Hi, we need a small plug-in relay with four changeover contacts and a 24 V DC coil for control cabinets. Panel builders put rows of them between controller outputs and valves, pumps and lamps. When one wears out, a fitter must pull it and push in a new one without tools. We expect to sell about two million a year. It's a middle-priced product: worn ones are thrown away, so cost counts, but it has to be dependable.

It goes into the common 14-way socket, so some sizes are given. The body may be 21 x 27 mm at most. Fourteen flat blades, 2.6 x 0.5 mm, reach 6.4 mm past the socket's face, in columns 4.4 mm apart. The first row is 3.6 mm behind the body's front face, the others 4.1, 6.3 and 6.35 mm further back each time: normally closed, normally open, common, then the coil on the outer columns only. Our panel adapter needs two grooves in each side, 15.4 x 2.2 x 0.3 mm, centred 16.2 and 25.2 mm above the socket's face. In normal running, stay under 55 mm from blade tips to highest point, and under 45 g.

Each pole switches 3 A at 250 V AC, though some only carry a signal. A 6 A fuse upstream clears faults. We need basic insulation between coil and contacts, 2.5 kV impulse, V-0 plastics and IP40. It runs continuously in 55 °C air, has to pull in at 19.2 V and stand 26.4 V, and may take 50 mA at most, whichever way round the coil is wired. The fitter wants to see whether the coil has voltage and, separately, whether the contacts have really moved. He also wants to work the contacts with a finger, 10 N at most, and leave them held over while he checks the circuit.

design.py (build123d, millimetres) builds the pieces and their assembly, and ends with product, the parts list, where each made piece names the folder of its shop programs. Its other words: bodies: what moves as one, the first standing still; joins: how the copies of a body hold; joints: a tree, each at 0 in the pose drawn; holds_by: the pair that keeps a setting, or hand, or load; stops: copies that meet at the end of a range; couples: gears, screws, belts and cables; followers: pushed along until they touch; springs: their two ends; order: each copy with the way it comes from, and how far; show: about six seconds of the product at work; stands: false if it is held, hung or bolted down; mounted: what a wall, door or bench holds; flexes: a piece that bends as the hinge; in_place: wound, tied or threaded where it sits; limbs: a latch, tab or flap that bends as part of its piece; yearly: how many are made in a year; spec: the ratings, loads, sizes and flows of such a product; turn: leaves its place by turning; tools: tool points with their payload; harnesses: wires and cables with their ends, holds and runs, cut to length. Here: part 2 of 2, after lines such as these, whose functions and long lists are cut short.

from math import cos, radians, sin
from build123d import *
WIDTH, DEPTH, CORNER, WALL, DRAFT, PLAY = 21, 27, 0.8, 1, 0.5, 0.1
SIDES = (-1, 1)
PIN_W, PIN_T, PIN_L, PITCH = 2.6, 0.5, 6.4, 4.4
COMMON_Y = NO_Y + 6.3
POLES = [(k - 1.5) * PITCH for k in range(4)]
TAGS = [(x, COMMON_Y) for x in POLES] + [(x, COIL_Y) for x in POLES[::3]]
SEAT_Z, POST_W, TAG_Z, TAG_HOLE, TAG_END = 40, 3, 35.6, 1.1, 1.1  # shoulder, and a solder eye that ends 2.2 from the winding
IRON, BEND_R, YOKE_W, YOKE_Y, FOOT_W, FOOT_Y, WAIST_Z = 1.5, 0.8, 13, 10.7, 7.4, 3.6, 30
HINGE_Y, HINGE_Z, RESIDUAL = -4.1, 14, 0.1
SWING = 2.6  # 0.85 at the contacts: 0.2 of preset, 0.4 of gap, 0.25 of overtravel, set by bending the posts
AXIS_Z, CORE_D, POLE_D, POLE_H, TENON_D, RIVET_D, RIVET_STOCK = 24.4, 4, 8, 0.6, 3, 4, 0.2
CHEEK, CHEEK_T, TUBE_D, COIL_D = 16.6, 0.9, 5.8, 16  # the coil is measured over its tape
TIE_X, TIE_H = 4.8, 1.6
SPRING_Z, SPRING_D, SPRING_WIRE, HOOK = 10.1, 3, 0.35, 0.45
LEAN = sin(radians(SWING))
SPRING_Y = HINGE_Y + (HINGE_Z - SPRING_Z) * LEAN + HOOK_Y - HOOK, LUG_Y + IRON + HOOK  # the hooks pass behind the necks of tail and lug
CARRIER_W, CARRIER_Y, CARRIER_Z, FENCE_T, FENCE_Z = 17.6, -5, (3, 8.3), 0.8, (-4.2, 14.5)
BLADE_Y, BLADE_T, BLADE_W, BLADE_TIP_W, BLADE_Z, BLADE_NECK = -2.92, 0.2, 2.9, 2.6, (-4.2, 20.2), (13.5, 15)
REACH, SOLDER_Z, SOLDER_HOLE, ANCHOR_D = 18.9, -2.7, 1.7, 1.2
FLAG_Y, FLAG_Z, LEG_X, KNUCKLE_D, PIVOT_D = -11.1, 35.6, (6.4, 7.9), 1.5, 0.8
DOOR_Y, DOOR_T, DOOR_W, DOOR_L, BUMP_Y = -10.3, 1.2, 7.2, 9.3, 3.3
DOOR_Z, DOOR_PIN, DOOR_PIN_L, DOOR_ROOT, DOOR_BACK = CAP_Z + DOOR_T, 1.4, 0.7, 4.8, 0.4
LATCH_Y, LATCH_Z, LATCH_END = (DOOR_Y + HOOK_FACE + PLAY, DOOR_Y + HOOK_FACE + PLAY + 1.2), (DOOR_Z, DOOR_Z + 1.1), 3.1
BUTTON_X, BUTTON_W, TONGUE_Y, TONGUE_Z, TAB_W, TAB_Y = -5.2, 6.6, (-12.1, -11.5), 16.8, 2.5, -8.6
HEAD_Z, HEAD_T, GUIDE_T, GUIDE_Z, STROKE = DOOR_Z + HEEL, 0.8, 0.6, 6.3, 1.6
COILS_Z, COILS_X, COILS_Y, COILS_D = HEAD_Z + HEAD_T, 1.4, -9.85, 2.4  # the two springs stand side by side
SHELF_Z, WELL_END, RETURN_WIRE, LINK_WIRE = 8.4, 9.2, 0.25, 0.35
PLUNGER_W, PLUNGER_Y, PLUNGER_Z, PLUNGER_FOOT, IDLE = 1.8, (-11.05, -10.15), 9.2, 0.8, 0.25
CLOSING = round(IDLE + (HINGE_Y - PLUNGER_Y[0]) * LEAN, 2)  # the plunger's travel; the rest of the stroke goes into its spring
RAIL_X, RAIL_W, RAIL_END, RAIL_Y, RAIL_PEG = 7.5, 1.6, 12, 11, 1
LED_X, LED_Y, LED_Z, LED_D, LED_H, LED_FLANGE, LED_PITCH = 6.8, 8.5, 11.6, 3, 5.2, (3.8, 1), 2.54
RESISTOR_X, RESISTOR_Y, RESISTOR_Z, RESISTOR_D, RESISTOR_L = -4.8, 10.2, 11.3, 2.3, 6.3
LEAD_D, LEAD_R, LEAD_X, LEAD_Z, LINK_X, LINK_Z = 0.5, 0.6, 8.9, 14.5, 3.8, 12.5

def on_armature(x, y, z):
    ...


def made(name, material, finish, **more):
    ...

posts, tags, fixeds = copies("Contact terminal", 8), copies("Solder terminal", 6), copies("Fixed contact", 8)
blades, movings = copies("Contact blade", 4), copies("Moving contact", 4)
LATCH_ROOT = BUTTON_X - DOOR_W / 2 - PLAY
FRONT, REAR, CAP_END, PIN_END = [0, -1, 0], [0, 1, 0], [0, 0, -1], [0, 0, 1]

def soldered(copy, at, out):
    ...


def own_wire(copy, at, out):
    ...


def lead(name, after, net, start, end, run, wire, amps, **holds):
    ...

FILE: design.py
def flexible_lead(k):
    """From the end of a blade's tail over the yoke and past the coil to its common pin."""
    x, s = POLES[k], SIDES[k > 1]
    if abs(x) > PITCH:
        length, out, back, way = 33, (0.1, 1, -0.2), (0.35, 0.4, -0.85), [(7, -3.5, 10.2), (7.7, 0.7, 11.8), (8.5, 3.2, 16.5), (8.7, 4.1, 24), (8.5, 3, 30)]
    else:
        length, out, back, way = 38.5, (0.55, 0.8, -0.3), (0.75, 0.5, -0.4), [(4, -3.6, 9.4), (5.6, 0.5, 9.8), (7.5, 3.8, 12.8), (8.4, 5.2, 17), (8.7, 5.5, 24.4), (7.4, 4.3, 31.4)]
    out, back, *way = [[s * u, v, w] for u, v, w in (out, back, *way)]
    return lead(f"Pole {k + 1} lead", "Return spring-1", f"COM{k + 1}", soldered(blades[k], on_armature(x, BLADE_Y + BLADE_T / 2, SOLDER_Z - SOLDER_HOLE / 2), out),
                soldered(tags[k], [x, COMMON_Y + PIN_T / 2, TAG_Z - TAG_HOLE / 2], back), [length, *way], "AWG24 PTFE flex white", 3)


def coil_leads(k):
    """The winding's end and the indicator's lead on one coil pin; that lead is dressed along the rear cheek."""
    s, net, pin, (x, y) = SIDES[k], f"A{k + 1}", tags[4 + k], TAGS[4 + k]
    # The winder twists each end sevenfold, ties it on its post and varnishes it there
    winding = own_wire("Winding-1", [s * 0.8, YOKE_Y - CHEEK_T - 0.5, AXIS_Z + COIL_D / 2], [s * 0.95, 0, 0.3])
    post = {"by": "glue", "on": "Bobbin-1", "at": [s * TIE_X, YOKE_Y - CHEEK_T - 0.3, AXIS_Z + CHEEK / 2 + TIE_H / 2], "along": [s * 0.8, -0.25, 0.5]}
    lamp = soldered("LED-1", [LED_X + LED_PITCH / 2, LED_Y, LEAD_Z], [0.3, 0.3, 0.9]) if k else own_wire("Resistor-1", [-LEAD_X, RESISTOR_Y, LEAD_Z], PIN_END)
    run = [21.5 if k else 22, *[[s * LEAD_X, RAIL_Y, z] for z in (20, 26, 31)]]
    return [lead(f"Coil end {net}", "Screw-1", net, winding, soldered(pin, [x + s * 0.1, y + PIN_T / 2, TAG_Z], [-s * 0.2, 0.8, -0.55]), [4.3, "post", 3], "AWG32 brown", 0.037, post=post),
            lead(f"LED lead {net}", "Screw-1", net, lamp, soldered(pin, [x + s * 0.9, y + PIN_T / 2, TAG_Z - 0.6], [s * 0.35, 0.85, -0.4]), run, "AWG30 PTFE grey", 0.002)]


LED_LINK = lead("LED link", "Resistor-1", "LED", own_wire("Resistor-1", [RESISTOR_X + RESISTOR_L / 2, RESISTOR_Y, RESISTOR_Z], [1, 0, 0]),
                soldered("LED-1", [LINK_X, LED_Y, LINK_Z], [-0.9, 0.35, -0.25]), [5], "AWG30 PTFE grey", 0.002)


product = {
    "name": "14-pin plug-in relay, 4 changeover contacts, 24 V DC",
    "yearly": 2000000,
    "pieces": {
        **made("Base", "PBT-GF30 V0", "#22211d plastic"),
        **made("Contact terminal", "brass C260", "silver", set=True),
        **made("Solder terminal", "brass C260", "silver", set=True),
        **made("Fixed contact", "fine silver", "gold", set=True),
        **made("Moving contact", "fine silver", "gold", set=True),
        **made("Arc shield", "PA6 V0", "#22211d plastic"),
        **made("Yoke", "steel DC01", "nickel"),
        **made("Armature", "steel DC01", "nickel"),
        **made("Core", "cold-heading steel C10C", "nickel", set=True),
        **made("Bobbin", "PBT-GF30 V0", "#22211d plastic", set=True),
        **made("Winding", "copper winding", "copper"),
        **made("Carrier", "PBT-GF30 V0", "#22211d plastic", set=True),
        **made("Contact blade", "phosphor bronze", "copper", flexible=True),
        **made("Return spring", "stainless steel 304", "stainless steel"),
        **made("Button spring", "stainless steel 304", "stainless steel"),
        **made("Link spring", "stainless steel 304", "stainless steel"),
        **made("Flag", "PA6 V0", "#ff8a50 plastic"),
        **made("LED holder", "PA6 V0", "#22211d plastic"),
        **made("Cover", "PC V0", "clear"),
        **made("Cap", "PC V0", "#3f4b5b plastic"),
        **made("Test button", "PA6 V0", "#2fb3a8 plastic"),
        **made("Plunger", "PA6 V0", "#22211d plastic"),
        **made("Lock door", "PA6 V0", "#169c2e plastic"),
        **made("Label", "PA6 V0", "#e6e6dc plastic"),
        "Screw": {"bought": "ISO7045 M2.5x5"},  # with a locking patch on its thread
        "LED": {"bought": "green bipolar LED lamp, T-1, 2.1 V 2 mA", "finish": "#7fd98a plastic", "material": "epoxy", "grams": 0.1},
        "Resistor": {"bought": "axial film resistor 0207, 10k 0.25 W", "finish": "#d9a074 paint", "material": "ceramic", "grams": 0.2},
    },
    "bodies": {"frame": ["Base-1"], "armature": ["Armature-1", "Carrier-1", *blades], **{f"contact {k + 1}": [movings[k]] for k in range(4)},
               "flag": ["Flag-1"], "button": ["Test button-1"], "plunger": ["Plunger-1"], "door": ["Lock door-1"]},
    "joins": [*[[t, "Base-1", "stake"] for t in posts + tags],
              *[[c, t, "stake"] for c, t in zip(fixeds + movings, posts + blades)],
              *[["Carrier-1", b, "overmould"] for b in blades],
              ["Carrier-1", "Armature-1", "stake"], ["Core-1", "Yoke-1", "stake"],
              ["Winding-1", "Bobbin-1", "glue"],  # wound on and taped
              ["Bobbin-1", "LED holder-1", "stake"], ["LED-1", "LED holder-1", "press"], ["Resistor-1", "LED holder-1", "snap"],
              ["Arc shield-1", "Base-1", "press"], ["Cover-1", "Base-1", "snap"],
              ["Cap-1", "Cover-1", "weld"], ["Label-1", "Cap-1", "press"]],
    "joints": [
        {"name": "armature", "type": "hinge", "on": "frame", "moves": "armature", "at": [0, HINGE_Y, HINGE_Z], "axis": [-1, 0, 0], "range": [0, SWING]},
        {"name": "flag", "type": "hinge", "on": "frame", "moves": "flag", "at": [0, FLAG_Y, FLAG_Z], "axis": [1, 0, 0], "range": [0, 4.6]},
        {"name": "button", "type": "slide", "on": "frame", "moves": "button", "at": [BUTTON_X, COILS_Y, HEAD_Z], "axis": PIN_END, "range": [0, STROKE]},
        {"name": "plunger", "type": "slide", "on": "frame", "moves": "plunger", "at": [BUTTON_X - COILS_X, COILS_Y, PLUNGER_Z], "axis": PIN_END, "range": [0, CLOSING]},
        {"name": "door", "type": "hinge", "on": "frame", "moves": "door", "at": [BUTTON_X, DOOR_Y, DOOR_Z], "axis": [-1, 0, 0], "range": [0, 90], "holds_by": ["Lock door-1", "Test button-1"]},
        # Each blade bends along its length, and is bent back by its preset at rest
        *[{"name": f"blade {k + 1}", "type": "hinge", "on": "armature", "moves": f"contact {k + 1}", "at": on_armature(x, BLADE_Y, CARRIER_Z[1]), "axis": [1, 0, 0],
           "range": [0, 2.6], "flexes": blades[k]} for k, x in enumerate(POLES)]],
    "limbs": [{"name": "latch", "of": "Cap-1", "box": [[LATCH_ROOT + PLAY, LATCH_Y[0] - PLAY, LATCH_Z[0] - PLAY], [BUTTON_X + LATCH_END + PLAY, LATCH_Y[1] + PLAY, LATCH_Z[1] + PLAY]],
               "at": [LATCH_ROOT, sum(LATCH_Y) / 2, sum(LATCH_Z) / 2], "axis": PIN_END, "range": [0, 4.5]}],
    "couples": [{"follows": "flag", "drive": "armature", "ratio": 1.75, "between": ["Flag-1", "Carrier-1"]}],  # a finger in an eye, with 0.1 of play
    "followers": [{"joint": "button", "between": ["Test button-1", "Lock door-1"], "toward": -1},
                  {"joint": "plunger", "between": ["Plunger-1", "Test button-1"], "toward": 1},
                  {"joint": "armature", "between": ["Carrier-1", "Plunger-1"], "toward": -1},
                  {"joint": "latch", "between": ["latch", "Lock door-1"], "toward": -1},
                  *[{"joint": f"blade {k + 1}", "between": [movings[k], fixeds[k + 4]], "toward": -1} for k in range(4)]],
    # All four NC contacts together are the armature's sprung back stop
    "stops": [{"joint": "armature", "at": 0, "between": [movings[0], fixeds[0]]}, {"joint": "armature", "at": SWING, "between": ["Carrier-1", "Core-1"]},
              {"joint": "button", "at": STROKE, "between": ["Test button-1", "Cover-1"]},
              *[{"joint": "door", "at": at, "between": ["Lock door-1", "Cap-1"]} for at in (0, 90)]],
    "springs": [{"copy": "Return spring-1", "from": ["armature", [0, SPRING_Y[0], SPRING_Z]], "to": ["frame", [0, SPRING_Y[1], SPRING_Z]]},
                {"copy": "Button spring-1", "from": ["button", [BUTTON_X + COILS_X, COILS_Y, COILS_Z]], "to": ["frame", [BUTTON_X + COILS_X, COILS_Y, SHELF_Z]]},
                {"copy": "Link spring-1", "from": ["button", [BUTTON_X - COILS_X, COILS_Y, COILS_Z]], "to": ["plunger", [BUTTON_X - COILS_X, COILS_Y, PLUNGER_Z]]}],
    "harnesses": [*map(flexible_lead, range(4)), *coil_leads(0), *coil_leads(1), LED_LINK],
    "order": [
        {"put": ["Base-1"]},
        *[{"group": f"post {k + 1}", "steps": [{"put": [posts[k]]}, {"put": [fixeds[k]], "from": REAR if k < 4 else FRONT, "travel": 4}]} for k in range(8)],
        *[{"put": [f"@post {k + 1}"], "from": CAP_END, "travel": 20} for k in range(8)],
        {"put": tags, "from": CAP_END, "travel": 20},
        {"group": "magnet", "steps": [
            {"put": ["Yoke-1"]},
            {"group": "coil", "steps": [{"put": ["Bobbin-1"]}, {"put": ["Winding-1"], "in_place": "wound"}]},
            {"put": ["@coil"], "path": [[0, -7.5, 0], [0, 0, 32]]},
            {"put": ["Core-1"], "from": FRONT, "travel": 20},
            {"put": ["LED holder-1"], "from": CAP_END, "travel": 6},
            {"put": ["LED-1", "Resistor-1"], "from": CAP_END, "travel": 6}]},
        {"put": ["@magnet"], "from": CAP_END, "travel": 12},
        {"put": ["Screw-1"], "from": PIN_END, "travel": 16},
        {"put": ["Flag-1"], "path": [[0, 0, -2.2], [0, -8, 0]]},
        {"group": "rocker", "steps": [{"put": blades}, {"put": ["Carrier-1"], "from": CAP_END, "travel": 26},
                                      {"put": movings, "from": [0, -1, -LEAN], "travel": 8}, {"put": ["Armature-1"], "from": [0, 1, LEAN], "travel": 6}]},
        # The blades go between the posts and the finger into the flag's eye; then the notches swing onto the ears
        {"put": ["@rocker"], "turn": {"at": [0, -8, 28], "axis": [-1, 0, 0], "angle": 5}, "path": [[0, 0, -1.3], [0, -0.22, -4.3], [-22, 0, 0]]},
        {"put": ["Return spring-1"], "from": CAP_END, "travel": 8},
        # The posts are bent to set the contacts while they stand open to the front; the shield follows
        {"put": ["Arc shield-1"], "from": FRONT, "travel": 12},
        {"group": "case", "steps": [
            {"put": ["Cover-1"]},
            {"put": ["Button spring-1"], "from": CAP_END, "travel": 8},
            {"group": "link", "steps": [{"put": ["Plunger-1"]}, {"put": ["Link spring-1"], "from": CAP_END, "travel": 6}]},
            {"group": "pusher", "steps": [{"put": ["Test button-1"]}, {"put": ["@link"], "from": REAR, "travel": 5}]},
            {"put": ["@pusher"], "from": CAP_END, "travel": 16},
            {"group": "top", "steps": [{"put": ["Cap-1"]}, {"put": ["Label-1"], "from": CAP_END, "travel": 5},
                                       {"put": ["Lock door-1"], "turn": {"at": [BUTTON_X, DOOR_Y, DOOR_Z], "axis": [-1, 0, 0], "angle": 90}, "path": [[0, 0, 1.9], [0, BUMP_Y + DOOR_T / 2, 0], [0, 0, 14]]}]},
            {"put": ["@top"], "from": CAP_END, "travel": 10}]},
        {"put": ["@case"], "from": CAP_END, "travel": 42}],
    "show": [{"light": True, "move": {"armature": SWING}, "seconds": 0.8}, {"light": False, "move": {"armature": 0}, "seconds": 0.8},
             {"move": {"button": STROKE}, "seconds": 0.7}, {"move": {"button": 0}, "seconds": 0.7},
             {"move": {"door": 90}, "seconds": 1.7}, {"move": {"door": 0}, "seconds": 1.3}],
    "stands": False, "mounted": posts + tags,
    # Volts, amps and hertz are the contacts'; coil and LED take 24 V DC
    "spec": {"mates": [["Base-1", "relay 14 blade"]], "volts": 250, "amps": 3, "hz": 50, "ka": 1, "bil_kv": 2.5, "watts_lost": 1.4, "ip": 40, "grams": 37,
             "size": [WIDTH, DEPTH, None], "swap": {"pull": CAP_END, "grip": "Cover-1", "live": False, "tools": False}},
}
